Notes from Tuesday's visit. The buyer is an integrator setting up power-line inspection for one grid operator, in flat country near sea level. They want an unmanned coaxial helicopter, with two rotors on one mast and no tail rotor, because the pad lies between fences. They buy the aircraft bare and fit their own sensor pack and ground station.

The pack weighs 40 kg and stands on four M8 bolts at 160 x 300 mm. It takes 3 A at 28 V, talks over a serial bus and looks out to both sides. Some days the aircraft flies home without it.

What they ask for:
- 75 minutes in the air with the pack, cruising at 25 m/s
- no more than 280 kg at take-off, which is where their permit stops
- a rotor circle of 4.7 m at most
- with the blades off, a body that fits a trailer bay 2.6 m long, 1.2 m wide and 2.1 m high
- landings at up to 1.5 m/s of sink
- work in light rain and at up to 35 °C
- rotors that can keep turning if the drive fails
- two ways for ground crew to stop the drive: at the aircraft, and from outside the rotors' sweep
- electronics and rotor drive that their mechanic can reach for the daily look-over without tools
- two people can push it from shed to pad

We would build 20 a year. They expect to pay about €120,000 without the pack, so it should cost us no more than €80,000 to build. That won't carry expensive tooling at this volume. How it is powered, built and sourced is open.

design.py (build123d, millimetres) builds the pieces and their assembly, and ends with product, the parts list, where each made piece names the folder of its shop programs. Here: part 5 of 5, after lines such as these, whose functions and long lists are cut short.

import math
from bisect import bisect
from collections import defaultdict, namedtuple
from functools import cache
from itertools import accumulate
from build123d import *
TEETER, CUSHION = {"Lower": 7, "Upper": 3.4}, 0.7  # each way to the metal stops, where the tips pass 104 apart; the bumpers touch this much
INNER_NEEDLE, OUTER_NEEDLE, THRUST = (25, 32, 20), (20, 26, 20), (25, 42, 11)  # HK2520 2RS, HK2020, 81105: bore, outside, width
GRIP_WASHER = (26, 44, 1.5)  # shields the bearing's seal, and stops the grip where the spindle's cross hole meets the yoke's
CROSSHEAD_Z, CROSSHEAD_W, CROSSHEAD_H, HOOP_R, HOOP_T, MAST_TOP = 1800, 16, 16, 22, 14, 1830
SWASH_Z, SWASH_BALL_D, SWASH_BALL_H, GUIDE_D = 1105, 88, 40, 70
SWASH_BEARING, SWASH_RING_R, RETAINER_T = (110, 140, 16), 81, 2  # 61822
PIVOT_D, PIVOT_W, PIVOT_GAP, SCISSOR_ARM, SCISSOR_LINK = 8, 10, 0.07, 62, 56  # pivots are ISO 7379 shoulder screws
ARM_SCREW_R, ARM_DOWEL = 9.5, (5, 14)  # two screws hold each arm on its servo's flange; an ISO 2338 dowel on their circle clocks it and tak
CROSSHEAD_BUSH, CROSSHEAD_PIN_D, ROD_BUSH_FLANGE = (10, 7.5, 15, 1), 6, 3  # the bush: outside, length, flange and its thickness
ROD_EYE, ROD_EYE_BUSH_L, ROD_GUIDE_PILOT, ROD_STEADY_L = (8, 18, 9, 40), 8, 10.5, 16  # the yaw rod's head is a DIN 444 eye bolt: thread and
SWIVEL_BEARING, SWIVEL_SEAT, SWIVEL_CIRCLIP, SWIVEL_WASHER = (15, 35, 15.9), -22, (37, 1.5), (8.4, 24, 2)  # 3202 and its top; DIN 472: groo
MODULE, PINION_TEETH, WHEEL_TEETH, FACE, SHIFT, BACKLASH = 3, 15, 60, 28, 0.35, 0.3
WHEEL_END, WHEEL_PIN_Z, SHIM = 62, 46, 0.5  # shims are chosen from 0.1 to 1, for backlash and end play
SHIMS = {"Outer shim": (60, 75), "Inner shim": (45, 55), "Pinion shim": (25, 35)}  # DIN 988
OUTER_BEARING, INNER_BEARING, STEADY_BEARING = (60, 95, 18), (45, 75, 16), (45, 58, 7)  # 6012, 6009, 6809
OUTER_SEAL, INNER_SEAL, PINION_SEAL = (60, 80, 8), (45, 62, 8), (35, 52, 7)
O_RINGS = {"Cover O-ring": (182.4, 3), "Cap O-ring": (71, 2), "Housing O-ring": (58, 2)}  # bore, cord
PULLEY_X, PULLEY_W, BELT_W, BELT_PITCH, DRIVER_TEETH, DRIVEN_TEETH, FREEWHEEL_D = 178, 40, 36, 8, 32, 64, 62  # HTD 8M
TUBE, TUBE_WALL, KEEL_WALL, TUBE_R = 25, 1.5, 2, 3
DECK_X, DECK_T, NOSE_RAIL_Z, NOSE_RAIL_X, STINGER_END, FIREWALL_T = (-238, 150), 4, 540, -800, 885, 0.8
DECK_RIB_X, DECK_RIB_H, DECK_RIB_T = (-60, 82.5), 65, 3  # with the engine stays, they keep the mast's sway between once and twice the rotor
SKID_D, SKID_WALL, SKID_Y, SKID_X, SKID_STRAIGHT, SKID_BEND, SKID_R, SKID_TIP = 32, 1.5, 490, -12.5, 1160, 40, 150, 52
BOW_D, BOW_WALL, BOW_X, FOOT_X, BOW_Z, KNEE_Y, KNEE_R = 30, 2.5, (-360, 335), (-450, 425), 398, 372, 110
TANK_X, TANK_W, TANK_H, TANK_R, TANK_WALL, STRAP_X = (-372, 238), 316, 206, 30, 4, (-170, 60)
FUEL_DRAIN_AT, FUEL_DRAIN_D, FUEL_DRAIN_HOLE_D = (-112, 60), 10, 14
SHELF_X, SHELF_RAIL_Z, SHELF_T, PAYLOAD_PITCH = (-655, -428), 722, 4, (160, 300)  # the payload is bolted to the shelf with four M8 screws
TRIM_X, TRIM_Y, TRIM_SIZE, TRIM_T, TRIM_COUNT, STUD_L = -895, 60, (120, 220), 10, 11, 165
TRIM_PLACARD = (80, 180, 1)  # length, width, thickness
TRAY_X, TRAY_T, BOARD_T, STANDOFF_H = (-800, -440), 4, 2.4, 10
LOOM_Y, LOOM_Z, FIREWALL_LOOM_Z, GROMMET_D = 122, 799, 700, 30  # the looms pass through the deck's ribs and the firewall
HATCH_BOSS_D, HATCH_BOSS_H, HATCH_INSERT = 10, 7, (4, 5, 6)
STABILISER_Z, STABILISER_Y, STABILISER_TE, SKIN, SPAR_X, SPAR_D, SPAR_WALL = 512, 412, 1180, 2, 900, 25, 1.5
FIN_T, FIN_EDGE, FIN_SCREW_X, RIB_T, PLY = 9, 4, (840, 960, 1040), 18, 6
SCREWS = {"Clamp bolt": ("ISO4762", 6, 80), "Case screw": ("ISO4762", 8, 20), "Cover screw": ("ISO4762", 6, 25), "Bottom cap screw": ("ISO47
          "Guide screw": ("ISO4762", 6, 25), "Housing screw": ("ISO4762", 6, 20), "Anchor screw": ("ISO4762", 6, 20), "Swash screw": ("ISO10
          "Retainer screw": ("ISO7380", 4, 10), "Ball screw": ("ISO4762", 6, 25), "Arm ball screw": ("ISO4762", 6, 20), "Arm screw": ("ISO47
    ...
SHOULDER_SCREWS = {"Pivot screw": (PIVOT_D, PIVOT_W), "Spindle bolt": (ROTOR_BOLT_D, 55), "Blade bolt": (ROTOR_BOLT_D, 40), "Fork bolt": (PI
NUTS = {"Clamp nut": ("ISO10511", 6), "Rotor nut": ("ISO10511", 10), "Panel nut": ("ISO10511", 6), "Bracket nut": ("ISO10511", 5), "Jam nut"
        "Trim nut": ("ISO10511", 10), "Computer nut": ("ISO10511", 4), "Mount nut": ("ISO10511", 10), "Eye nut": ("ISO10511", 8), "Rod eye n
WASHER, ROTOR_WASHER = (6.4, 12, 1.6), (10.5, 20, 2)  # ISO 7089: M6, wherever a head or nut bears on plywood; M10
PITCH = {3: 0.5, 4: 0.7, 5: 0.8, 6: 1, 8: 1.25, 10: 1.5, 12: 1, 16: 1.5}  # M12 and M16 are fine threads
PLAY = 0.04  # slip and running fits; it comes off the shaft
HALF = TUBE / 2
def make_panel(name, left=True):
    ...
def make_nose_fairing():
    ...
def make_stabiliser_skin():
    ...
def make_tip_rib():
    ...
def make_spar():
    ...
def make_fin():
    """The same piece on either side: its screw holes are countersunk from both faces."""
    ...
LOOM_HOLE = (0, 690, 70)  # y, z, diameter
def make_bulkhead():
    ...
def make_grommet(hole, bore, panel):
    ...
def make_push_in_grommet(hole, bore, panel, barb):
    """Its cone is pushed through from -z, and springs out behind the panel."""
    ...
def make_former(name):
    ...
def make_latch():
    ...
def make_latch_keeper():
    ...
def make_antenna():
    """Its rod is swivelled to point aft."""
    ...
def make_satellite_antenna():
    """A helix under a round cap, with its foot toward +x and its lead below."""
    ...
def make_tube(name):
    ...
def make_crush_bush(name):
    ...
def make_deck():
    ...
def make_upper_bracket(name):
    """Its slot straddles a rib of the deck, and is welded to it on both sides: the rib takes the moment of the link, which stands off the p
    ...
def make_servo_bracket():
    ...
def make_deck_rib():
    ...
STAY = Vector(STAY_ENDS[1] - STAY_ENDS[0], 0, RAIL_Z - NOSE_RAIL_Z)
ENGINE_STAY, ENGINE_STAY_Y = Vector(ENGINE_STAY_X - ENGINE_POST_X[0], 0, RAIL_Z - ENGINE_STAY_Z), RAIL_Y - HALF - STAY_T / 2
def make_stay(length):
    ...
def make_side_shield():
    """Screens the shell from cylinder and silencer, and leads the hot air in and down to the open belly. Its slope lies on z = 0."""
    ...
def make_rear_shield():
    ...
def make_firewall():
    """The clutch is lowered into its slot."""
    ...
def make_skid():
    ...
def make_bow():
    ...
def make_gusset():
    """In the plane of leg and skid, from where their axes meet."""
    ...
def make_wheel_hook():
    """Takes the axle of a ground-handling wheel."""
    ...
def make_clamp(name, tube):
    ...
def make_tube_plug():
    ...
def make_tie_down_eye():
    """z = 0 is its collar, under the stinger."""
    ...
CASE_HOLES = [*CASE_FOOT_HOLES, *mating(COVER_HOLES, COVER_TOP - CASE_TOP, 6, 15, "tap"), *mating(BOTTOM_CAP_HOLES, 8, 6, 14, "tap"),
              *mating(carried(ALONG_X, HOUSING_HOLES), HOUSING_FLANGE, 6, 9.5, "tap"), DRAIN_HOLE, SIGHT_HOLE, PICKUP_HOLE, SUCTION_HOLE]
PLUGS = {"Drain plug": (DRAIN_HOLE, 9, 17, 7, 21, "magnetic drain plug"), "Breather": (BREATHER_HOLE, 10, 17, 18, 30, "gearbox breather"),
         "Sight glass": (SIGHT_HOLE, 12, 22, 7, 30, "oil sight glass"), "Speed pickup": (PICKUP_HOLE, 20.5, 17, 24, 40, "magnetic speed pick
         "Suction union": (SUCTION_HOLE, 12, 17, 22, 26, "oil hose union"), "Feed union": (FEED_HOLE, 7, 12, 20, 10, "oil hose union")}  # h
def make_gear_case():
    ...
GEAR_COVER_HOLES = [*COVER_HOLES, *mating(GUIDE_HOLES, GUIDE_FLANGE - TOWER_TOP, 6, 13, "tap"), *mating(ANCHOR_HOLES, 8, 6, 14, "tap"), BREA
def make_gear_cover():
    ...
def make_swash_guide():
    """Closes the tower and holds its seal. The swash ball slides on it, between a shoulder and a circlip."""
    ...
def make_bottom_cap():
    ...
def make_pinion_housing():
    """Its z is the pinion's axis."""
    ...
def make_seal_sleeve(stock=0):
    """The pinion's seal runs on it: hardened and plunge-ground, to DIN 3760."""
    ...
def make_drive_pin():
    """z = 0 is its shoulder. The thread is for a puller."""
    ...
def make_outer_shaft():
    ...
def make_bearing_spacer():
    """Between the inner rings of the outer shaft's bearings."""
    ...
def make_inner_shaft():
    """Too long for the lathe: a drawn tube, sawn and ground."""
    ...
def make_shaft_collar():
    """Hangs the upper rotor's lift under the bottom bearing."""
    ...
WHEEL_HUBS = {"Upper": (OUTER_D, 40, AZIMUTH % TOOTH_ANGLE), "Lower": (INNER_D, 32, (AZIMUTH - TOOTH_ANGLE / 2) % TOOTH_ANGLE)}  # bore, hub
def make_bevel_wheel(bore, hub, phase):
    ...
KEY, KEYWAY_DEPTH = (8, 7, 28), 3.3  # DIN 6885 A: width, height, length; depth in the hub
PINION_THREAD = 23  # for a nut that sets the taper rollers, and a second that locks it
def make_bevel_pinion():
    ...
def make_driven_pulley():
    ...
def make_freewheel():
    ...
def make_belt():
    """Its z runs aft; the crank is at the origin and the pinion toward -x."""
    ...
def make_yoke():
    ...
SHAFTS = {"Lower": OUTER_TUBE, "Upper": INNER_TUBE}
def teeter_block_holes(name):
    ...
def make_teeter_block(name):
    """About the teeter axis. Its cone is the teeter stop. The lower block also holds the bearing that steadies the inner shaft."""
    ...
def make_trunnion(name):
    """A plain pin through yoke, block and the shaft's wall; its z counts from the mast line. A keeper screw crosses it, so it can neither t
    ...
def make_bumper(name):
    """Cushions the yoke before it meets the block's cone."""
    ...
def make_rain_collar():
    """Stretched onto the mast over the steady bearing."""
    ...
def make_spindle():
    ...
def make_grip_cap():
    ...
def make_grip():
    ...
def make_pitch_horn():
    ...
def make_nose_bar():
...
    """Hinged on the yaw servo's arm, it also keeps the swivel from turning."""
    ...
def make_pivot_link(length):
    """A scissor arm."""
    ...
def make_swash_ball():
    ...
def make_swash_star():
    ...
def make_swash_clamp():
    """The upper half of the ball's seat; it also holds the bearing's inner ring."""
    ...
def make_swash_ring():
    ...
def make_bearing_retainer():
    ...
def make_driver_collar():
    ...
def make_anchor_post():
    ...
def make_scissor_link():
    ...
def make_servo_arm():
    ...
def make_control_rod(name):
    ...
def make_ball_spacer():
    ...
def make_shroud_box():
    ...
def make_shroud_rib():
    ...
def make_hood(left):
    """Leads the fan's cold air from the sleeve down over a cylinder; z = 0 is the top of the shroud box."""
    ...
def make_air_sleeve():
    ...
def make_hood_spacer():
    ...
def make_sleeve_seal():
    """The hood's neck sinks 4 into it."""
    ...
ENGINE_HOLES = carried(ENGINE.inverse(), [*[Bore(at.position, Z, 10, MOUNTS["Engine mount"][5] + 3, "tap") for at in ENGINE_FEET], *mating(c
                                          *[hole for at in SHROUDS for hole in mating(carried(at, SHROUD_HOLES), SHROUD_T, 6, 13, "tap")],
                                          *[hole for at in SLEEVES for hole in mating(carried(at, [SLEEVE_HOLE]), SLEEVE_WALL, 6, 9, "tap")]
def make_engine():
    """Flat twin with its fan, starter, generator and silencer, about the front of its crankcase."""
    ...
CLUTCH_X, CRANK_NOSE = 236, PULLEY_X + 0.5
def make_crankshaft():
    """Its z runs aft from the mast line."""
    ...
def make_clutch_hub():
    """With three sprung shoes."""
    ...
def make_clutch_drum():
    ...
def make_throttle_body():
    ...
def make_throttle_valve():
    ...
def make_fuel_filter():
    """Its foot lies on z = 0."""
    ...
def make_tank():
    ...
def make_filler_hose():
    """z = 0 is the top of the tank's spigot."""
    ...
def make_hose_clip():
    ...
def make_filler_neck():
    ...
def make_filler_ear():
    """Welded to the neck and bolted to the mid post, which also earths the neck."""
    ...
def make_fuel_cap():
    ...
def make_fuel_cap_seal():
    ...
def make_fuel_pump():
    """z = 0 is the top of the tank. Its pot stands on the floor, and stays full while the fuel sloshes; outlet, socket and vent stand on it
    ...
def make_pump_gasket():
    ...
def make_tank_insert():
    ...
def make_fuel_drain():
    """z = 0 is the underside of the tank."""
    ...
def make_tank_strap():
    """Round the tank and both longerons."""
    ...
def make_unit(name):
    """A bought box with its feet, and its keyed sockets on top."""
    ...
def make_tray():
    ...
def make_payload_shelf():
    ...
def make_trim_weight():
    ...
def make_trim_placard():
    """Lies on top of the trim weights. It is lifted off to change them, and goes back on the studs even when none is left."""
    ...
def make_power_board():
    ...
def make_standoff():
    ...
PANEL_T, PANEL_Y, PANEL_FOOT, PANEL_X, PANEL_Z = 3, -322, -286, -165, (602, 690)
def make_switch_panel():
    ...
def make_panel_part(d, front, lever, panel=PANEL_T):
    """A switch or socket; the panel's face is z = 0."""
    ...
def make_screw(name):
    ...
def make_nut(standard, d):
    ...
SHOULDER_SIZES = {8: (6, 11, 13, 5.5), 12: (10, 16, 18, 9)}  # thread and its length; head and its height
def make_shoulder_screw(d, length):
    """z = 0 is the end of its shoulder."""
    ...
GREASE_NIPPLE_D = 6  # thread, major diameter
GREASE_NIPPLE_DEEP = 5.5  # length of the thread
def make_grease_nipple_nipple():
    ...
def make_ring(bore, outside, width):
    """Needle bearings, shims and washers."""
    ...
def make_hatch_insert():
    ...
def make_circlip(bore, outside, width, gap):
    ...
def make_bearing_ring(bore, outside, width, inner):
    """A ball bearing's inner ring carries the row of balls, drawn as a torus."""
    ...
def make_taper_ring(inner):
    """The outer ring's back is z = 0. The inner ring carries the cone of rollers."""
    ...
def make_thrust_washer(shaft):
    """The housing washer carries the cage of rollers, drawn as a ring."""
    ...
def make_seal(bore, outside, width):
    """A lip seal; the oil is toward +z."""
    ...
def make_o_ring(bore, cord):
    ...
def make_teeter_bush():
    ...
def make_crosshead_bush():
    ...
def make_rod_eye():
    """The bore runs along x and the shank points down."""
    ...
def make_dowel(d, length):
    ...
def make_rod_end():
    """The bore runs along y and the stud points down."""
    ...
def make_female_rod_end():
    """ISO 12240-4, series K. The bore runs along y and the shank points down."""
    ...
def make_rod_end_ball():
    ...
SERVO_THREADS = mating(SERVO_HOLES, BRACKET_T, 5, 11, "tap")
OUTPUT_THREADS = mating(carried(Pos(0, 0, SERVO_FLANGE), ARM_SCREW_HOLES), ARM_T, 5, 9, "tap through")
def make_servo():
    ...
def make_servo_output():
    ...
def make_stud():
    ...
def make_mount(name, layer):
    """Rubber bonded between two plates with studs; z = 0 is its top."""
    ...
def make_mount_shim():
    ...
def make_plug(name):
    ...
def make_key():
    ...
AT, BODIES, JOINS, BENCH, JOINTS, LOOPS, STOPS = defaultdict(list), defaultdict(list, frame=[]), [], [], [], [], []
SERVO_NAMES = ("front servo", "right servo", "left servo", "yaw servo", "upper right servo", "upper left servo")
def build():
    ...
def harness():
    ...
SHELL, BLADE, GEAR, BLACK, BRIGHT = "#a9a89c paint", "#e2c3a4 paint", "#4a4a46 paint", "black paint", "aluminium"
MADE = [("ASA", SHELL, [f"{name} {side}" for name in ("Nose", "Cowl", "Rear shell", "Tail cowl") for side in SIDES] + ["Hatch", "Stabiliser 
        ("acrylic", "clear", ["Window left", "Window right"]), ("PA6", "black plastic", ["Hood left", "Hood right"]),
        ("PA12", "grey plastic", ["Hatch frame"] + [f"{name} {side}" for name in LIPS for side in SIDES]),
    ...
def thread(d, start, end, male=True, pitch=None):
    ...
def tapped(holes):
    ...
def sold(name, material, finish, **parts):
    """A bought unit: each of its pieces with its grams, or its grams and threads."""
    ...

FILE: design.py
def pieces():
    entries = {name: {"folder": name.lower().replace(" ", "_"), "material": material, "finish": finish} for material, finish, names in MADE for name in names}
    for name in SHAFTS:
        entries[f"{name} teeter block"]["threads"] = tapped(teeter_block_holes(name))
    entries["Gear case"]["threads"], entries["Gear cover"]["threads"], entries["Yaw rod"]["threads"] = tapped(CASE_HOLES), tapped(GEAR_COVER_HOLES), tapped(YAW_ROD_HOLES)
    entries |= {name: {"bought": f"{standard} {'M' * standard.startswith('ISO')}{d}x{length}"} for name, (standard, d, length) in SCREWS.items()}
    entries |= {name: {"bought": f"{standard} M{d}"} for name, (standard, d) in NUTS.items()}
    entries |= {"Pinion nut": {"bought": "ISO4035 M20x1.5"}, "Rotor washer": {"bought": "ISO7089 M10"}, "Stud": {"bought": f"ROD M10x{STUD_L}"}, "Washer": {"bought": "ISO7089 M6"},
                "Hatch insert": {"bought": f"INSERT M{HATCH_INSERT[0]}x{HATCH_INSERT[2]}"}, "Crosshead pin": {"bought": f"ISO2338 {CROSSHEAD_PIN_D}x{CROSSHEAD_W}"},
                "Arm dowel": {"bought": "ISO2338 {}x{}".format(*ARM_DOWEL)}}
    entries["Fin screw"]["finish"] = entries["Hatch screw"]["finish"] = SHELL
    steel, race, gear = ("steel", "steel"), ("bearing steel 100Cr6", "steel"), ("case-hardening steel 16MnCr5", "steel")
    for unit in [
        sold("petrol engine: flat twin two-stroke aero motor, 625 cc, 44 kW at 6000 rpm, fan-cooled, with 28 V starter, 1 kW regulated generator and silencer", "aluminium", "dark grey paint",
             Engine=(44000, tapped(ENGINE_HOLES)), Crankshaft=(1400, [thread(10, CRANK_NOSE, CRANK_NOSE + 30, False)])),
        sold("centrifugal clutch 126, bore 30, 110 N m, with 32-tooth 8M pulley", *steel, Clutch_hub=2200, Clutch_drum=2100),
        sold("throttle body 36 with injector, air filter and 28 V servo", "aluminium", BLACK, Throttle_body=800, Throttle_valve=30),
        sold("timing belt round-tooth 8 mm, 36 wide, endless, 680 long, 85 teeth, carbon cords", "rubber", "black rubber", Belt=150),
        sold("sprag freewheel with its bearings, 25 x 62 x 40, both rings keyed, 300 N m", *steel, Freewheel=700),
        sold("bevel pinion shaft, module 3, 15 teeth, case-hardened and ground", *gear, Bevel_pinion=(815, [thread(20, PULLEY_X + PULLEY_W - 0.5, PULLEY_X + PULLEY_W - 0.5 + PINION_THREAD, pitch=1.5)])),
        sold("bevel wheel, module 3, 60 teeth, bore 60, case-hardened and ground", *gear, Upper_bevel_wheel=3000),
        sold("bevel wheel, module 3, 60 teeth, bore 45, case-hardened and ground", *gear, Lower_bevel_wheel=3100),
        sold("deep groove ball bearing 6012 2RS C4, 60 x 95 x 18", *race, Outer_bearing_inner_ring=220, Outer_bearing_outer_ring=195),
        sold("deep groove ball bearing 6009 C4, 45 x 75 x 16", *race, Inner_bearing_inner_ring=130, Inner_bearing_outer_ring=115),
        sold("deep groove ball bearing 6809 2RS C4, 45 x 58 x 7", *race, Steady_bearing_inner_ring=21, Steady_bearing_outer_ring=19),
        sold("deep groove ball bearing 61822 2RS, 110 x 140 x 16", *race, Swash_bearing_inner_ring=270, Swash_bearing_outer_ring=240),
        sold("double row angular contact ball bearing 3202 2RS C3, 15 x 35 x 15.9", *race, Swivel_bearing_inner_ring=32, Swivel_bearing_outer_ring=34),
        sold("taper roller bearing 30205, 25 x 52 x 16.25", *race, Taper_bearing_inner_ring=100, Taper_bearing_outer_ring=50),
        sold("cylindrical roller thrust bearing 81105, 25 x 42 x 11, 69 kN static", *race, Thrust_shaft_washer=21, Thrust_housing_washer=35),
        sold("drawn cup needle bearing HK2520 2RS, sealed, 25 x 32 x 20", *race, Inner_needle_bearing=33), sold("drawn cup needle bearing HK2020, 20 x 26 x 20", *race, Outer_needle_bearing=24),
        sold("flanged composite bush 14 x 16 x 12, PTFE-lined", *steel, Teeter_bush=6), sold("flanged composite bush 8 x 10 x 7.5, flange 15, PTFE-lined", *steel, Crosshead_bush=2.3),
        *[sold("rotary shaft seal {} x {} x {}, type A, fkm".format(*size), "rubber FKM", "black rubber", **{name: grams})
          for name, size, grams in (("Outer seal", OUTER_SEAL, 30), ("Inner seal", INNER_SEAL, 20), ("Pinion seal", PINION_SEAL, 14))],
        *[sold(f"O-ring {bore} x {cord}, fkm", "rubber FKM", "black rubber", **{name: round(0.003 * bore * cord ** 2, 1)}) for name, (bore, cord) in O_RINGS.items()],
        sold("shaft circlip DIN 471 70 x 2.5, groove 67 x 2.65", "spring steel", "blackened steel", Swash_circlip=22),
        sold("bore circlip DIN 472 35 x 1.5, groove 37 x 1.6", "spring steel", "blackened steel", Swivel_circlip=3.5), sold("large washer ISO7093 M8, 24 x 2", "steel", "zinc steel", Swivel_washer=6.2),
        sold("parallel key DIN 6885 A {} x {} x {}".format(*KEY), *steel, Key=12),
        *[sold(f"shoulder screw {d} x {length}, M{SHOULDER_SIZES[d][0]}, ISO 7379, 12.9", "alloy steel", "blackened steel", **{name: (grams, [thread(SHOULDER_SIZES[d][0], 0, -SHOULDER_SIZES[d][1])])})
          for (name, (d, length)), grams in zip(SHOULDER_SCREWS.items(), (11, 74, 61, 19))],
        *[sold(f"shim ring DIN 988 {bore} x {outside} x {SHIM}", *steel, **{name: round(0.006 * (outside ** 2 - bore ** 2) * SHIM, 1)}) for name, (bore, outside) in SHIMS.items()],
        sold("composite thrust washer {} x {} x {}, PTFE-faced".format(*GRIP_WASHER), *steel, Grip_washer=11),
        sold("grease nipple M6, DIN 71412 A, straight", "zinc steel", "zinc steel", Grease_nipple=(3.1, [thread(GREASE_NIPPLE_D, -GREASE_NIPPLE_DEEP, 0)])),
        sold("rod end M6, male, left-hand, bore 6, 6 kN", "steel", "zinc steel", Left_rod_end=(13.6, [thread(6, -36, -14)]), Left_rod_end_ball=5.4),
        sold("thin nut M6, left-hand, DIN 439", "steel", "zinc steel", Left_jam_nut=(1.4, [thread(6, 0, 3, False)])),
        sold("rod end M6, male, right-hand, bore 6, 6 kN", "steel", "zinc steel", Rod_end=(13.6, [thread(6, -36, -14)]), Rod_end_ball=5.4),
        sold("eye bolt DIN 444 B M8 x 40, 8.8", "steel", "zinc steel", Rod_eye=(22, [thread(ROD_EYE[0], -ROD_EYE[3], -18)])), sold("composite bush 6 x 8 x 8, PTFE-lined", *steel, Rod_eye_bush=1.3),
        sold("female rod end M6, right-hand, bore 6, 6.8 kN", "steel", "zinc steel", Female_rod_end=(19.6, [thread(6, -30, -18, False)]), Female_rod_end_ball=5.4),
        sold("brushless servo actuator 28 V 6.5 A, 25 N m, with gearbox, absolute encoder and driver", "aluminium", BLACK, Servo=(620, tapped(SERVO_THREADS)), Servo_output=(60, tapped(OUTPUT_THREADS))),
        *[sold(f"{title} M{hole.d} x {PITCH[hole.d]}", "steel", "zinc steel", **{name: (grams, [thread(hole.d, 0, -length)])}) for name, (hole, length, _, _, grams, title) in PLUGS.items()],
        sold("forged eye bolt M8, shank 88, eye 32", "steel", "blackened steel", **{"Tie-down eye": (170, [thread(8, TUBE - 5, TUBE + 11)])}),
        sold(f"round tube plug {SKID_D} x {SKID_WALL}", "rubber EPDM", "black rubber", Tube_plug=7), sold("cable grommet for a 70 hole in a 6 panel", "rubber EPDM", "black rubber", Grommet=14),
        sold("cable grommet for a 30 hole in a 3 panel", "rubber EPDM", "black rubber", Rib_grommet=4.6), sold("firewall grommet for a 30 hole in a 0.8 panel", "silicone", "black rubber", Firewall_grommet=3.5),
        sold("captive rubber engine mount 50 x 28, M10 studs, 2.5 kN/mm, 4 kN either way", "steel", "zinc steel",
             Engine_mount_foot=(70, [thread(10, -28, -69)]), Engine_mount_rubber=45, Engine_mount_head=(55, [thread(10, 0, 15)])),
        sold("gel vibration mount 12 x 12, M4 studs, 8 N/mm", "steel", "zinc steel", Computer_mount_foot=(1.3, [thread(4, -12, -17)]), Computer_mount_rubber=1, Computer_mount_head=(1.8, [thread(4, 0, 10)])),
        sold("gear oil pump 28 V 2 A, 3 l/min, with pressure and temperature sensors", "aluminium", BLACK, Oil_pump=480),
        sold("oil cooler 120 x 96, 22 W/K, with fan 28 V 1.5 A", "aluminium", BLACK, Oil_cooler=620),
        sold("stub antenna 100 with swivel and bonded foot", "plastic", "black plastic", Antenna=15),
        sold("active helical satellite antenna 28 x 58 with bonded foot and coaxial lead", "plastic", "black plastic", Satellite_antenna=25),
        sold("draw latch 60, bonded feet, 300 N", "stainless steel", BLACK, Latch=22, Latch_keeper=8),
        sold("in-line fuel filter 24 x 54 with foot, 6 bar", "aluminium", BRIGHT, Fuel_filter=45),
        sold("sealed fuel cap 35 with expanding seal", "aluminium", BRIGHT, Fuel_cap=60, Fuel_cap_seal=5),
        sold("in-tank fuel pump module 28 V 2 A, 3 bar, 60 l/h, with swirl pot, strainer, regulator, level sender and roll-over vent valve", "steel", "zinc steel", Fuel_pump=520),
        sold("closed-end brass insert M4, 7 x 12, pressed in hot", "brass", "brass", Tank_insert=(2.8, [thread(4, 0, -10, False)])),
        sold("fuel filler hose 38, 70 degree elbow, nbr", "rubber NBR", "black rubber", Filler_hose=62), sold("worm-drive hose clip 32-50, 9 wide", "stainless steel", "stainless steel", Hose_clip=16),
        sold("push-to-open fuel drain valve, stem 10", "brass", "brass", Fuel_drain=18), sold("tank grommet 14 x 10 for a 4 mm wall, nbr", "rubber NBR", "black rubber", Drain_grommet=2),
        sold("lashing strap 25 with cam buckle", "webbing", "black fabric", Tank_strap=70),
        sold("engraved aluminium placard {} x {} x {}, trim plates for the load on the shelf: 11 at 0 kg, one fewer for each 3.5 kg, none from 38.5 kg".format(*TRIM_PLACARD), "aluminium", BRIGHT, Trim_placard=38),
        sold("lithium iron phosphate battery 25.6 V 12 Ah with protection and thermistor", "plastic", "black plastic", Battery=3300),
        sold("battery contactor box 28 V 200 A, with fuses of 150 A for the starter, 60 A for the board and 2 A for its coil, and a 40 A fuse and diode for the generator", "plastic", "black plastic", Contactor_box=480),
        sold("lithium iron phosphate standby battery 25.6 V 2.5 Ah with protection, thermistor, 30 A fuse, ideal diode and enable input", "plastic", "black plastic", Standby_battery=720),
        sold("flight termination radio receiver 28 V 1 W, contact closes to stop", "aluminium", "dark grey paint", Stop_receiver=80),
        sold("flight computer 28 V 12 W with inertial unit, barometer and satellite receiver", "aluminium", "dark grey paint", Flight_computer=600),
        sold("radio modem 28 V 15 W with antenna", "aluminium", "dark grey paint", Radio_modem=350),
        sold("engine controller 28 V 4 A for ignition, injection, fuel pump and starter solenoid, with two stop inputs", "aluminium", "dark grey paint", Engine_controller=450),
        sold("brass board pillar M3, 10 high, stud 6", "brass", "brass", Standoff=(2.2, [thread(3, 0, -6), thread(3, STANDOFF_H, STANDOFF_H - 7, False)])),
        sold("sealed toggle switch 28 V 5 A, three poles, off - battery - run, panel 12", "steel", "chrome", Stop_switch=(25, [thread(12, -PANEL_T, 6)])),
        sold("circular panel socket 16, keyed, 28 V 15 A", "brass", "chrome", Ground_socket=(35, [thread(16, -PANEL_T, 6)])),
        sold("circular panel socket 16, keyed, 28 V 7.5 A and serial bus", "brass", "chrome", Payload_socket=(35, [thread(16, -SHELF_T, 6)])),
        sold("thin panel nut M12 x 1", "brass", "chrome", Stop_switch_nut=(2, [thread(12, 0, 3, False)])), sold("thin panel nut M16 x 1.5", "brass", "chrome", Ground_socket_nut=(3, [thread(16, 0, 3, False)])),
    ]:
        entries |= unit
    entries["Crankshaft"] |= {"material": "steel", "finish": "steel"}
    entries["Fuel cap seal"] |= {"material": "rubber NBR", "finish": "black rubber"}
    entries["Engine mount rubber"] |= {"material": "rubber CR", "finish": "black rubber"}
    entries["Computer mount rubber"] |= {"material": "silicone", "finish": "black rubber"}
    for name in ("Belt", "Tank strap", "Hose clip", "Swash circlip", "Swivel circlip"):
        entries[name]["flexible"] = True
    return entries


if __name__ == "__main__":
    order = build()
    assembly = Compound(children=[
        *[at * make_tube("Longeron") for at in AT["Longeron"]],  # Longeron
        *[at * make_tube("Cross member") for at in AT["Cross member"]],  # Cross member

        *[at * make_tube("Stinger") for at in AT["Stinger"]],  # Stinger
        *[at * make_firewall() for at in AT["Firewall"]],  # Firewall
        *[at * make_tube("Front post") for at in AT["Front post"]],  # Front post
        *[at * make_tube("Nose rail") for at in AT["Nose rail"]],  # Nose rail
        *[at * make_tube("Front engine post") for at in AT["Front engine post"]],  # Front engine post
        *[at * make_tube("Engine post") for at in AT["Engine post"]],  # Engine post
        *[at * make_tube("Front strut") for at in AT["Front strut"]],  # Front strut
        *[at * make_tube("Mid post") for at in AT["Mid post"]],  # Mid post
        *[at * make_tube("Rear strut") for at in AT["Rear strut"]],  # Rear strut
        *[at * make_tube("Top rail") for at in AT["Top rail"]],  # Top rail
        *[at * make_tube("Shelf rail") for at in AT["Shelf rail"]],  # Shelf rail
        *[at * make_tube("Outrigger") for at in AT["Outrigger"]],  # Outrigger
        *[at * make_tube("Tail boom") for at in AT["Tail boom"]],  # Tail boom
        *[at * make_stay(STAY.length) for at in AT["Stay"]],  # Stay
        *[at * make_stay(ENGINE_STAY.length) for at in AT["Engine stay"]],  # Engine stay
        *[at * make_tube("Engine bearer") for at in AT["Engine bearer"]],  # Engine bearer
        *[at * make_crush_bush("Clamp bush") for at in AT["Clamp bush"]],  # Clamp bush
        *[at * make_crush_bush("Bearer bush") for at in AT["Bearer bush"]],  # Bearer bush
        *[at * make_crush_bush("Eye bush") for at in AT["Eye bush"]],  # Eye bush
        *[at * make_deck() for at in AT["Deck"]],  # Deck
        *[at * make_deck_rib() for at in AT["Deck rib"]],  # Deck rib
        *[at * make_rear_shield() for at in AT["Rear shield"]],  # Rear shield
        *[at * make_side_shield() for at in AT["Side shield"]],  # Side shield
        *[at * make_grommet(GROMMET_D, GROMMET_D - 6, DECK_RIB_T) for at in AT["Rib grommet"]],  # Rib grommet
        *[at * make_push_in_grommet(GROMMET_D, GROMMET_D - 6, FIREWALL_T, 1) for at in AT["Firewall grommet"]],  # Firewall grommet
        *[at * make_upper_bracket("Yaw bracket") for at in AT["Yaw bracket"]],  # Yaw bracket
        *[at * make_upper_bracket("Cyclic bracket") for at in AT["Cyclic bracket"]],  # Cyclic bracket
        *[at * make_tie_down_eye() for at in AT["Tie-down eye"]],  # Tie-down eye
        *[at * make_nut(*NUTS["Eye nut"]) for at in AT["Eye nut"]],  # Eye nut
        *[at * make_skid() for at in AT["Skid"]],  # Skid
        *[at * make_bow() for at in AT["Bow"]],  # Bow
        *[at * make_gusset() for at in AT["Gusset"]],  # Gusset
        *[at * make_wheel_hook() for at in AT["Wheel hook"]],  # Wheel hook
        *[at * make_tube_plug() for at in AT["Tube plug"]],  # Tube plug
        *[at * make_clamp("Bow clamp", BOW_D) for at in AT["Bow clamp"]],  # Bow clamp
        *[at * make_screw("Clamp bolt") for at in AT["Clamp bolt"]],  # Clamp bolt
        *[at * make_nut(*NUTS["Clamp nut"]) for at in AT["Clamp nut"]],  # Clamp nut
        *[at * make_engine() for at in AT["Engine"]],  # Engine
        *[at * make_crankshaft() for at in AT["Crankshaft"]],  # Crankshaft
        *[at * make_key() for at in AT["Key"]],  # Key
        *[at * make_clutch_hub() for at in AT["Clutch hub"]],  # Clutch hub
        *[at * make_clutch_drum() for at in AT["Clutch drum"]],  # Clutch drum
        *[at * make_screw("Clutch screw") for at in AT["Clutch screw"]],  # Clutch screw
        *[at * make_mount("Engine mount", "foot") for at in AT["Engine mount foot"]],  # Engine mount foot
        *[at * make_mount("Engine mount", "rubber") for at in AT["Engine mount rubber"]],  # Engine mount rubber
        *[at * make_mount("Engine mount", "head") for at in AT["Engine mount head"]],  # Engine mount head
        *[at * make_mount_shim() for at in AT["Mount shim"]],  # Mount shim
        *[at * make_throttle_body() for at in AT["Throttle body"]],  # Throttle body
        *[at * make_throttle_valve() for at in AT["Throttle valve"]],  # Throttle valve
        *[at * make_screw("Throttle screw") for at in AT["Throttle screw"]],  # Throttle screw
        *[at * make_nut(*NUTS["Mount nut"]) for at in AT["Mount nut"]],  # Mount nut
        *[at * make_inner_shaft() for at in AT["Inner shaft"]],  # Inner shaft
        *[at * make_bevel_wheel(*WHEEL_HUBS["Lower"]) for at in AT["Lower bevel wheel"]],  # Lower bevel wheel
        *[at * make_drive_pin() for at in AT["Drive pin"]],  # Drive pin
        *[at * make_ring(*SHIMS["Inner shim"], SHIM) for at in AT["Inner shim"]],  # Inner shim
        *[at * make_ring(*SHIMS["Outer shim"], SHIM) for at in AT["Outer shim"]],  # Outer shim
        *[at * make_ring(*SHIMS["Pinion shim"], SHIM) for at in AT["Pinion shim"]],  # Pinion shim
        *[at * make_rod_bush() for at in AT["Rod bush"]],  # Rod bush
        *[at * make_gear_case() for at in AT["Gear case"]],  # Gear case
        *[at * make_bearing_ring(*INNER_BEARING, inner=False) for at in AT["Inner bearing outer ring"]],  # Inner bearing outer ring
        *[at * make_bearing_ring(*INNER_BEARING, inner=True) for at in AT["Inner bearing inner ring"]],  # Inner bearing inner ring
        *[at * make_shaft_collar() for at in AT["Shaft collar"]],  # Shaft collar
        *[at * make_bottom_cap() for at in AT["Bottom cap"]],  # Bottom cap
        *[at * make_seal(*INNER_SEAL) for at in AT["Inner seal"]],  # Inner seal
        *[at * make_o_ring(*O_RINGS["Cap O-ring"]) for at in AT["Cap O-ring"]],  # Cap O-ring
        *[at * make_screw("Bottom cap screw") for at in AT["Bottom cap screw"]],  # Bottom cap screw
        *[at * make_pinion_housing() for at in AT["Pinion housing"]],  # Pinion housing
        *[at * make_o_ring(*O_RINGS["Housing O-ring"]) for at in AT["Housing O-ring"]],  # Housing O-ring
        *[at * make_taper_ring(inner=False) for at in AT["Taper bearing outer ring"]],  # Taper bearing outer ring
        *[at * make_taper_ring(inner=True) for at in AT["Taper bearing inner ring"]],  # Taper bearing inner ring
        *[at * make_bevel_pinion() for at in AT["Bevel pinion"]],  # Bevel pinion
        *[at * make_seal_sleeve() for at in AT["Seal sleeve"]],  # Seal sleeve
        *[at * make_seal(*PINION_SEAL) for at in AT["Pinion seal"]],  # Pinion seal
        *[at * make_freewheel() for at in AT["Freewheel"]],  # Freewheel
        *[at * make_driven_pulley() for at in AT["Driven pulley"]],  # Driven pulley
        *[at * make_screw("Housing screw") for at in AT["Housing screw"]],  # Housing screw
        *[at * make_nut("ISO4035", 20) for at in AT["Pinion nut"]],  # Pinion nut
        *[at * make_gear_cover() for at in AT["Gear cover"]],  # Gear cover
        *[at * make_o_ring(*O_RINGS["Cover O-ring"]) for at in AT["Cover O-ring"]],  # Cover O-ring
        *[at * make_bearing_ring(*OUTER_BEARING, inner=False) for at in AT["Outer bearing outer ring"]],  # Outer bearing outer ring
        *[at * make_bearing_ring(*OUTER_BEARING, inner=True) for at in AT["Outer bearing inner ring"]],  # Outer bearing inner ring
        *[at * make_outer_shaft() for at in AT["Outer shaft"]],  # Outer shaft
        *[at * make_bearing_spacer() for at in AT["Bearing spacer"]],  # Bearing spacer
        *[at * make_bevel_wheel(*WHEEL_HUBS["Upper"]) for at in AT["Upper bevel wheel"]],  # Upper bevel wheel
        *[at * make_swash_guide() for at in AT["Swash guide"]],  # Swash guide
        *[at * make_seal(*OUTER_SEAL) for at in AT["Outer seal"]],  # Outer seal
        *[at * make_screw("Guide screw") for at in AT["Guide screw"]],  # Guide screw
        *[at * make_screw("Cover screw") for at in AT["Cover screw"]],  # Cover screw
        *[at * make_anchor_post() for at in AT["Anchor post"]],  # Anchor post
        *[at * make_screw("Anchor screw") for at in AT["Anchor screw"]],  # Anchor screw
        *[at * make_plug("Drain plug") for at in AT["Drain plug"]],  # Drain plug
        *[at * make_plug("Breather") for at in AT["Breather"]],  # Breather
        *[at * make_plug("Sight glass") for at in AT["Sight glass"]],  # Sight glass
        *[at * make_plug("Speed pickup") for at in AT["Speed pickup"]],  # Speed pickup
        *[at * make_plug("Suction union") for at in AT["Suction union"]],  # Suction union
        *[at * make_plug("Feed union") for at in AT["Feed union"]],  # Feed union
        *[at * make_belt() for at in AT["Belt"]],  # Belt
        *[at * make_screw("Case screw") for at in AT["Case screw"]],  # Case screw
        *[at * make_swash_ring() for at in AT["Swash ring"]],  # Swash ring
        *[at * make_bearing_ring(*SWASH_BEARING, inner=False) for at in AT["Swash bearing outer ring"]],  # Swash bearing outer ring
        *[at * make_bearing_ring(*SWASH_BEARING, inner=True) for at in AT["Swash bearing inner ring"]],  # Swash bearing inner ring
        *[at * make_bearing_retainer() for at in AT["Bearing retainer"]],  # Bearing retainer
        *[at * make_screw("Retainer screw") for at in AT["Retainer screw"]],  # Retainer screw
        *[at * make_swash_star() for at in AT["Swash star"]],  # Swash star
        *[at * make_swash_ball() for at in AT["Swash ball"]],  # Swash ball
        *[at * make_swash_clamp() for at in AT["Swash clamp"]],  # Swash clamp
        *[at * make_screw("Swash screw") for at in AT["Swash screw"]],  # Swash screw
        *[at * make_circlip(GUIDE_D - 3, GUIDE_D + 9, 2.5, 8) for at in AT["Swash circlip"]],  # Swash circlip
        *[at * make_driver_collar() for at in AT["Driver collar"]],  # Driver collar
        *[at * make_screw("Collar screw") for at in AT["Collar screw"]],  # Collar screw
        *[at * make_ball_spacer() for at in AT["Ball spacer"]],  # Ball spacer
        *[at * make_scissor_link() for at in AT["Scissor link"]],  # Scissor link
        *[at * make_nut(*NUTS["Jam nut"]) for at in AT["Jam nut"]],  # Jam nut
        *[at * make_rod_end() for at in AT["Rod end"]],  # Rod end
        *[at * make_rod_end_ball() for at in AT["Rod end ball"]],  # Rod end ball
        *[at * make_nut(*NUTS["Jam nut"]) for at in AT["Left jam nut"]],  # Left jam nut
        *[at * make_rod_end() for at in AT["Left rod end"]],  # Left rod end
        *[at * make_rod_end_ball() for at in AT["Left rod end ball"]],  # Left rod end ball
        *[at * make_screw("Ball screw") for at in AT["Ball screw"]],  # Ball screw
        *[at * make_pivot_link(SCISSOR_ARM) for at in AT["Scissor arm"]],  # Scissor arm
        *[at * make_shoulder_screw(*SHOULDER_SCREWS["Pivot screw"]) for at in AT["Pivot screw"]],  # Pivot screw
        *[at * make_servo_bracket() for at in AT["Servo bracket"]],  # Servo bracket
        *[at * make_servo() for at in AT["Servo"]],  # Servo
        *[at * make_servo_output() for at in AT["Servo output"]],  # Servo output
        *[at * make_screw("Servo screw") for at in AT["Servo screw"]],  # Servo screw
        *[at * make_servo_arm() for at in AT["Servo arm"]],  # Servo arm
        *[at * make_dowel(*ARM_DOWEL) for at in AT["Arm dowel"]],  # Arm dowel
        *[at * make_screw("Arm screw") for at in AT["Arm screw"]],  # Arm screw
        *[at * make_control_rod("Servo rod") for at in AT["Servo rod"]],  # Servo rod
        *[at * make_screw("Arm ball screw") for at in AT["Arm ball screw"]],  # Arm ball screw
        *[at * make_screw("Bracket screw") for at in AT["Bracket screw"]],  # Bracket screw
        *[at * make_nut(*NUTS["Bracket nut"]) for at in AT["Bracket nut"]],  # Bracket nut
        *[at * make_teeter_block("Lower") for at in AT["Lower teeter block"]],  # Lower teeter block
        *[at * make_bumper("Lower") for at in AT["Lower bumper"]],  # Lower bumper
        *[at * make_bearing_ring(*STEADY_BEARING, inner=False) for at in AT["Steady bearing outer ring"]],  # Steady bearing outer ring
        *[at * make_bearing_ring(*STEADY_BEARING, inner=True) for at in AT["Steady bearing inner ring"]],  # Steady bearing inner ring
        *[at * make_yoke() for at in AT["Yoke"]],  # Yoke
        *[at * make_teeter_bush() for at in AT["Teeter bush"]],  # Teeter bush
        *[at * make_spindle() for at in AT["Spindle"]],  # Spindle
        *[at * make_thrust_washer(shaft=True) for at in AT["Thrust shaft washer"]],  # Thrust shaft washer
        *[at * make_thrust_washer(shaft=False) for at in AT["Thrust housing washer"]],  # Thrust housing washer
        *[at * make_grip_cap() for at in AT["Grip cap"]],  # Grip cap
        *[at * make_ring(*INNER_NEEDLE) for at in AT["Inner needle bearing"]],  # Inner needle bearing
        *[at * make_grip() for at in AT["Grip"]],  # Grip
        *[at * make_ring(*OUTER_NEEDLE) for at in AT["Outer needle bearing"]],  # Outer needle bearing
        *[at * make_screw("Grip cap screw") for at in AT["Grip cap screw"]],  # Grip cap screw
        *[at * make_pitch_horn() for at in AT["Pitch horn"]],  # Pitch horn
        *[at * make_screw("Horn screw") for at in AT["Horn screw"]],  # Horn screw
        *[at * make_grease_nipple_nipple() for at in AT["Grease nipple"]],  # Grease nipple
        *[at * make_ring(*GRIP_WASHER) for at in AT["Grip washer"]],  # Grip washer
        *[at * make_shoulder_screw(*SHOULDER_SCREWS["Spindle bolt"]) for at in AT["Spindle bolt"]],  # Spindle bolt
        *[at * make_ring(*ROTOR_WASHER) for at in AT["Rotor washer"]],  # Rotor washer
        *[at * make_nut(*NUTS["Rotor nut"]) for at in AT["Rotor nut"]],  # Rotor nut
        *[at * make_trunnion("Lower") for at in AT["Lower trunnion"]],  # Lower trunnion
        *[at * make_screw("Keeper screw") for at in AT["Keeper screw"]],  # Keeper screw
        *[at * make_rain_collar() for at in AT["Rain collar"]],  # Rain collar
        *[at * make_teeter_block("Upper") for at in AT["Upper teeter block"]],  # Upper teeter block
        *[at * make_bumper("Upper") for at in AT["Upper bumper"]],  # Upper bumper
        *[at * make_trunnion("Upper") for at in AT["Upper trunnion"]],  # Upper trunnion
        *[at * make_yaw_rod() for at in AT["Yaw rod"]],  # Yaw rod
        *[at * make_crosshead() for at in AT["Crosshead"]],  # Crosshead
        *[at * make_screw("Rod screw") for at in AT["Rod screw"]],  # Rod screw
        *[at * make_swivel() for at in AT["Swivel"]],  # Swivel
        *[at * make_bearing_ring(*SWIVEL_BEARING, inner=False) for at in AT["Swivel bearing outer ring"]],  # Swivel bearing outer ring
        *[at * make_bearing_ring(*SWIVEL_BEARING, inner=True) for at in AT["Swivel bearing inner ring"]],  # Swivel bearing inner ring
        *[at * make_circlip(30, *SWIVEL_CIRCLIP, 8) for at in AT["Swivel circlip"]],  # Swivel circlip
        *[at * make_swivel_hub() for at in AT["Swivel hub"]],  # Swivel hub
        *[at * make_ring(*SWIVEL_WASHER) for at in AT["Swivel washer"]],  # Swivel washer
        *[at * make_cyclic_tube() for at in AT["Cyclic tube"]],  # Cyclic tube
        *[at * make_cyclic_fork() for at in AT["Cyclic fork"]],  # Cyclic fork
        *[at * make_cyclic_crank() for at in AT["Cyclic crank"]],  # Cyclic crank
        *[at * make_rod_guide() for at in AT["Rod guide"]],  # Rod guide
        *[at * make_rod_steady() for at in AT["Rod steady"]],  # Rod steady
        *[at * make_crosshead_bush() for at in AT["Crosshead bush"]],  # Crosshead bush
        *[at * make_dowel(CROSSHEAD_PIN_D, CROSSHEAD_W) for at in AT["Crosshead pin"]],  # Crosshead pin
        *[at * make_rod_eye() for at in AT["Rod eye"]],  # Rod eye
        *[at * make_ring(CROSSHEAD_PIN_D + PLAY, ROD_EYE[0], ROD_EYE_BUSH_L) for at in AT["Rod eye bush"]],  # Rod eye bush
        *[at * make_nut(*NUTS["Rod eye nut"]) for at in AT["Rod eye nut"]],  # Rod eye nut
        *[at * make_shoulder_screw(*SHOULDER_SCREWS["Fork bolt"]) for at in AT["Fork bolt"]],  # Fork bolt
        *[at * make_screw("Crank bolt") for at in AT["Crank bolt"]],  # Crank bolt
        *[at * make_female_rod_end() for at in AT["Female rod end"]],  # Female rod end
        *[at * make_rod_end_ball() for at in AT["Female rod end ball"]],  # Female rod end ball
        *[at * make_hoop() for at in AT["Hoop"]],  # Hoop
        *[at * make_screw("Hoop screw") for at in AT["Hoop screw"]],  # Hoop screw
        *[at * make_yaw_link() for at in AT["Yaw link"]],  # Yaw link
        *[at * make_control_rod("Lower pitch rod") for at in AT["Lower pitch rod"]],  # Lower pitch rod
        *[at * make_control_rod("Upper pitch rod") for at in AT["Upper pitch rod"]],  # Upper pitch rod
        *[at * make_tank() for at in AT["Tank"]],  # Tank
        *[at * make_tank_insert() for at in AT["Tank insert"]],  # Tank insert
        *[at * make_pump_gasket() for at in AT["Pump gasket"]],  # Pump gasket
        *[at * make_screw("Pump screw") for at in AT["Pump screw"]],  # Pump screw
        *[at * make_push_in_grommet(FUEL_DRAIN_HOLE_D + 0.6, FUEL_DRAIN_D - 0.6, TANK_WALL, 0.6) for at in AT["Drain grommet"]],  # Drain grommet
        *[at * make_fuel_drain() for at in AT["Fuel drain"]],  # Fuel drain
        *[at * make_filler_hose() for at in AT["Filler hose"]],  # Filler hose
        *[at * make_hose_clip() for at in AT["Hose clip"]],  # Hose clip
        *[at * make_filler_neck() for at in AT["Filler neck"]],  # Filler neck
        *[at * make_filler_ear() for at in AT["Filler ear"]],  # Filler ear
        *[at * make_fuel_cap() for at in AT["Fuel cap"]],  # Fuel cap
        *[at * make_fuel_cap_seal() for at in AT["Fuel cap seal"]],  # Fuel cap seal
        *[at * make_fuel_pump() for at in AT["Fuel pump"]],  # Fuel pump
        *[at * make_tank_strap() for at in AT["Tank strap"]],  # Tank strap
        *[at * make_bulkhead() for at in AT["Bulkhead"]],  # Bulkhead
        *[at * make_grommet(LOOM_HOLE[2], LOOM_HOLE[2] - 8, PLY) for at in AT["Grommet"]],  # Grommet
        *[at * make_ring(*WASHER) for at in AT["Washer"]],  # Washer
        *[at * make_screw("Panel bolt") for at in AT["Panel bolt"]],  # Panel bolt
        *[at * make_nut(*NUTS["Panel nut"]) for at in AT["Panel nut"]],  # Panel nut
        *[at * make_tray() for at in AT["Tray"]],  # Tray
        *[at * make_unit("Battery") for at in AT["Battery"]],  # Battery
        *[at * make_screw("Unit screw") for at in AT["Unit screw"]],  # Unit screw
        *[at * make_unit("Contactor box") for at in AT["Contactor box"]],  # Contactor box
        *[at * make_unit("Flight computer") for at in AT["Flight computer"]],  # Flight computer
        *[at * make_unit("Radio modem") for at in AT["Radio modem"]],  # Radio modem
        *[at * make_unit("Engine controller") for at in AT["Engine controller"]],  # Engine controller
        *[at * make_unit("Standby battery") for at in AT["Standby battery"]],  # Standby battery
        *[at * make_unit("Stop receiver") for at in AT["Stop receiver"]],  # Stop receiver
        *[at * make_unit("Oil pump") for at in AT["Oil pump"]],  # Oil pump
        *[at * make_unit("Oil cooler") for at in AT["Oil cooler"]],  # Oil cooler
        *[at * make_mount("Computer mount", "foot") for at in AT["Computer mount foot"]],  # Computer mount foot
        *[at * make_mount("Computer mount", "rubber") for at in AT["Computer mount rubber"]],  # Computer mount rubber
        *[at * make_mount("Computer mount", "head") for at in AT["Computer mount head"]],  # Computer mount head
        *[at * make_nut(*NUTS["Computer nut"]) for at in AT["Computer nut"]],  # Computer nut
        *[at * make_payload_shelf() for at in AT["Payload shelf"]],  # Payload shelf
        *[at * make_panel_part(16, 14, 10, SHELF_T) for at in AT["Payload socket"]],  # Payload socket
        *[at * make_trim_weight() for at in AT["Trim weight"]],  # Trim weight
        *[at * make_trim_placard() for at in AT["Trim placard"]],  # Trim placard
        *[at * make_stud() for at in AT["Stud"]],  # Stud
        *[at * make_nut(*NUTS["Trim nut"]) for at in AT["Trim nut"]],  # Trim nut
        *[at * make_standoff() for at in AT["Standoff"]],  # Standoff
        *[at * make_power_board() for at in AT["Power board"]],  # Power board
        *[at * make_screw("Board screw") for at in AT["Board screw"]],  # Board screw
        *[at * make_screw("Tray bolt") for at in AT["Tray bolt"]],  # Tray bolt
        *[at * make_former("Side former") for at in AT["Side former"]],  # Side former
        *[at * make_former("Tail former") for at in AT["Tail former"]],  # Tail former
        *[at * make_switch_panel() for at in AT["Switch panel"]],  # Switch panel
        *[at * make_panel_part(12, 4, 15) for at in AT["Stop switch"]],  # Stop switch
        *[at * make_nut("panel", 12) for at in AT["Stop switch nut"]],  # Stop switch nut
        *[at * make_panel_part(16, 14, 10) for at in AT["Ground socket"]],  # Ground socket
        *[at * make_nut("panel", 16) for at in AT["Ground socket nut"]],  # Ground socket nut
        *[at * make_screw("Switch panel bolt") for at in AT["Switch panel bolt"]],  # Switch panel bolt
        *[at * make_spar() for at in AT["Spar"]],  # Spar
        *[at * make_tip_rib() for at in AT["Tip rib"]],  # Tip rib
        *[at * make_stabiliser_skin() for at in AT["Stabiliser skin"]],  # Stabiliser skin
        *[at * make_clamp("Spar clamp", SPAR_D) for at in AT["Spar clamp"]],  # Spar clamp
        *[at * make_screw("Spar bolt") for at in AT["Spar bolt"]],  # Spar bolt
        *[at * make_panel("Rear shell", left=True) for at in AT["Rear shell left"]],  # Rear shell left
        *[at * make_panel("Rear shell", left=False) for at in AT["Rear shell right"]],  # Rear shell right
        *[at * make_panel("Split lip", left=True) for at in AT["Split lip left"]],  # Split lip left
        *[at * make_panel("Split lip", left=False) for at in AT["Split lip right"]],  # Split lip right
        *[at * make_panel("Tail lip", left=True) for at in AT["Tail lip left"]],  # Tail lip left
        *[at * make_panel("Tail lip", left=False) for at in AT["Tail lip right"]],  # Tail lip right
        *[at * make_panel("Cowl lip", left=True) for at in AT["Cowl lip left"]],  # Cowl lip left
        *[at * make_panel("Cowl lip", left=False) for at in AT["Cowl lip right"]],  # Cowl lip right
        *[at * make_panel("Crown lip", left=True) for at in AT["Crown lip left"]],  # Crown lip left
        *[at * make_panel("Crown lip", left=False) for at in AT["Crown lip right"]],  # Crown lip right
        *[at * make_panel("Waist lip", left=True) for at in AT["Waist lip left"]],  # Waist lip left
        *[at * make_panel("Waist lip", left=False) for at in AT["Waist lip right"]],  # Waist lip right
        *[at * make_antenna() for at in AT["Antenna"]],  # Antenna
        *[at * make_satellite_antenna() for at in AT["Satellite antenna"]],  # Satellite antenna
        *[at * make_fin() for at in AT["Fin"]],  # Fin
        *[at * make_screw("Fin screw") for at in AT["Fin screw"]],  # Fin screw
        *[at * make_panel("Nose", left=True) for at in AT["Nose left"]],  # Nose left
        *[at * make_panel("Window", left=True) for at in AT["Window left"]],  # Window left
        *[at * make_panel("Nose", left=False) for at in AT["Nose right"]],  # Nose right
        *[at * make_panel("Window", left=False) for at in AT["Window right"]],  # Window right
        *[at * make_nose_fairing() for at in AT["Nose fairing"]],  # Nose fairing
        *[at * make_panel("Cowl", left=True) for at in AT["Cowl left"]],  # Cowl left
        *[at * make_panel("Hatch frame") for at in AT["Hatch frame"]],  # Hatch frame
        *[at * make_hatch_insert() for at in AT["Hatch insert"]],  # Hatch insert
        *[at * make_panel("Hatch") for at in AT["Hatch"]],  # Hatch
        *[at * make_screw("Hatch screw") for at in AT["Hatch screw"]],  # Hatch screw
        *[at * make_panel("Tail cowl", left=True) for at in AT["Tail cowl left"]],  # Tail cowl left
        *[at * make_panel("Tail cowl", left=False) for at in AT["Tail cowl right"]],  # Tail cowl right
        *[at * make_panel("Cowl", left=False) for at in AT["Cowl right"]],  # Cowl right
        *[at * make_latch() for at in AT["Latch"]],  # Latch
        *[at * make_latch_keeper() for at in AT["Latch keeper"]],  # Latch keeper
        *[at * make_air_sleeve() for at in AT["Air sleeve"]],  # Air sleeve
        *[at * make_screw("Shroud screw") for at in AT["Shroud screw"]],  # Shroud screw
        *[at * make_sleeve_seal() for at in AT["Sleeve seal"]],  # Sleeve seal
        *[at * make_shroud_box() for at in AT["Shroud box"]],  # Shroud box
        *[at * make_shroud_rib() for at in AT["Shroud rib"]],  # Shroud rib
        *[at * make_hood(left=True) for at in AT["Hood left"]],  # Hood left
        *[at * make_hood_spacer() for at in AT["Hood spacer"]],  # Hood spacer
        *[at * make_screw("Hood screw") for at in AT["Hood screw"]],  # Hood screw
        *[at * make_fuel_filter() for at in AT["Fuel filter"]],  # Fuel filter
        *[at * make_screw("Filter screw") for at in AT["Filter screw"]],  # Filter screw
        *[at * make_nut(*NUTS["Filter nut"]) for at in AT["Filter nut"]],  # Filter nut
        *[at * make_hood(left=False) for at in AT["Hood right"]],  # Hood right
        *[at * make_blade() for at in AT["Blade"]],  # Blade
        *[at * make_nose_bar() for at in AT["Nose bar"]],  # Nose bar
        *[at * make_root_bush() for at in AT["Root bush"]],  # Root bush
        *[at * make_tip_weight() for at in AT["Tip weight"]],  # Tip weight
        *[at * make_shoulder_screw(*SHOULDER_SCREWS["Blade bolt"]) for at in AT["Blade bolt"]],  # Blade bolt
    ])

    product = {
        "name": "Unmanned coaxial helicopter",
        "yearly": 20,
        "pieces": pieces(),
        "bodies": dict(BODIES),
        "joins": JOINS,  # screws without a lock nut, plugs and drive pins are also set in locking and sealing compound
        "joints": JOINTS,
        "loops": LOOPS,
        "stops": STOPS,
        "bends": [[f"{name} bumper-1", f"Yoke-{k}"] for k, name in enumerate(TEETER, 1)],
        "couples": [{"follows": "pinion", "drive": "engine", "between": ["Driven pulley-1", "Clutch drum-1"], "belt": "Belt-1"},
                    {"follows": "lower rotor", "drive": "pinion", "ratio": -PINION_TEETH / WHEEL_TEETH, "between": ["Upper bevel wheel-1", "Bevel pinion-1"]},
                    {"follows": "upper rotor", "drive": "pinion", "ratio": PINION_TEETH / WHEEL_TEETH, "between": ["Lower bevel wheel-1", "Bevel pinion-1"]}],
        "drives": [{"joint": "engine", "by": ["Engine-1", "Crankshaft-1"], "rated": 70, "peak": 72, "speed": 36000},
                   {"joint": "throttle", "by": ["Throttle body-1", "Throttle valve-1"], "rated": 1, "peak": 2, "speed": 300},
                   *[{"joint": name, "by": [f"Servo-{k}", f"Servo output-{k}"], "rated": 25, "peak": 45, "speed": 150} for k, name in enumerate(SERVO_NAMES, 1)]],
        "tools": [{"on": "Payload shelf-1", "at": [sum(SHELF_X) / 2, 0, SHELF_RAIL_Z + HALF + SHELF_T], "payload_kg": 40}],
        "carries": [{"on": ["Payload shelf-1"], "newtons": 400}],
        "balances": True,
        # One rail, 28 V, with two feeds to the power board: the contactor box's (60 A fuse), from the battery (12 Ah) through the contactor and from the generator (36 A)
        # through its own fuse and diode; and the standby battery's (2.5 Ah, 30 A fuse, ideal diode). The ground socket feeds the same rail.
        # Front, right, left, yaw, upper right and upper left servo: 6.5 A at peak each, driver and encoder inside, one 7.5 A fuse and one cable each (supply and serial bus).
        # Throttle servo 1 A, flight computer 0.5 A and radio modem 0.6 A: one 2 A fuse and one cable each; the board carries the serial bus between them all.
        # Oil pump 2 A, with its sensors, and the cooler's fan 1.5 A: one 3 A fuse and one cable each. Payload socket 3 A: 5 A fuse.
        # Engine controller 4 A: 5 A fuse; one lead reaches the engine, one the pump and level sender in the tank, and one the starter's solenoid, which it works on command.
        # It cuts ignition and fuel when either stop input is closed, so a broken wire doesn't stop the engine: by the stop switch, or from outside the rotors by the
        # stop receiver, which has its own antenna and its supply from the standby battery.
        # Stop switch: two poles enable the contactor and the standby battery at "battery" and "run"; the third closes the stop input but at "run". Each has its cable.
        # Starter 100 A: from the contactor and a 150 A fuse to the solenoid. Rotor speed pickup and satellite antenna: one lead each to the flight computer, which feeds them.
        # The last six runs are hoses: fuel, in fire sleeve, from the pump through the filter to the injector; the tank's vent, out through the open belly;
        # and oil, from the gearbox's sump through pump and cooler to the pinion housing
        "cables": harness(),
        "order": BENCH + order,
        "show": [{"move": {"throttle": 70, "engine": 1440, **dict.fromkeys(SERVO_NAMES, 0)}, "seconds": 1.5},
                 {"move": {"engine": 2880, "front servo": 24, "right servo": 24, "left servo": 24, "yaw servo": -20, "upper right servo": -20, "upper left servo": -20}, "seconds": 1.5, "steady": True},
                 {"move": {"engine": 5760, "front servo": -8, "right servo": 20, "left servo": 20, "yaw servo": -17, "upper right servo": -7, "upper left servo": -7}, "seconds": 2, "steady": True},
                 {"move": {"engine": 8640, "throttle": 0, "front servo": 0, "right servo": 0, "left servo": 0, "yaw servo": 0, "upper right servo": 0, "upper left servo": 0}, "seconds": 2}],
        "spec": {"grams": 175000, "volts": 28},
    }
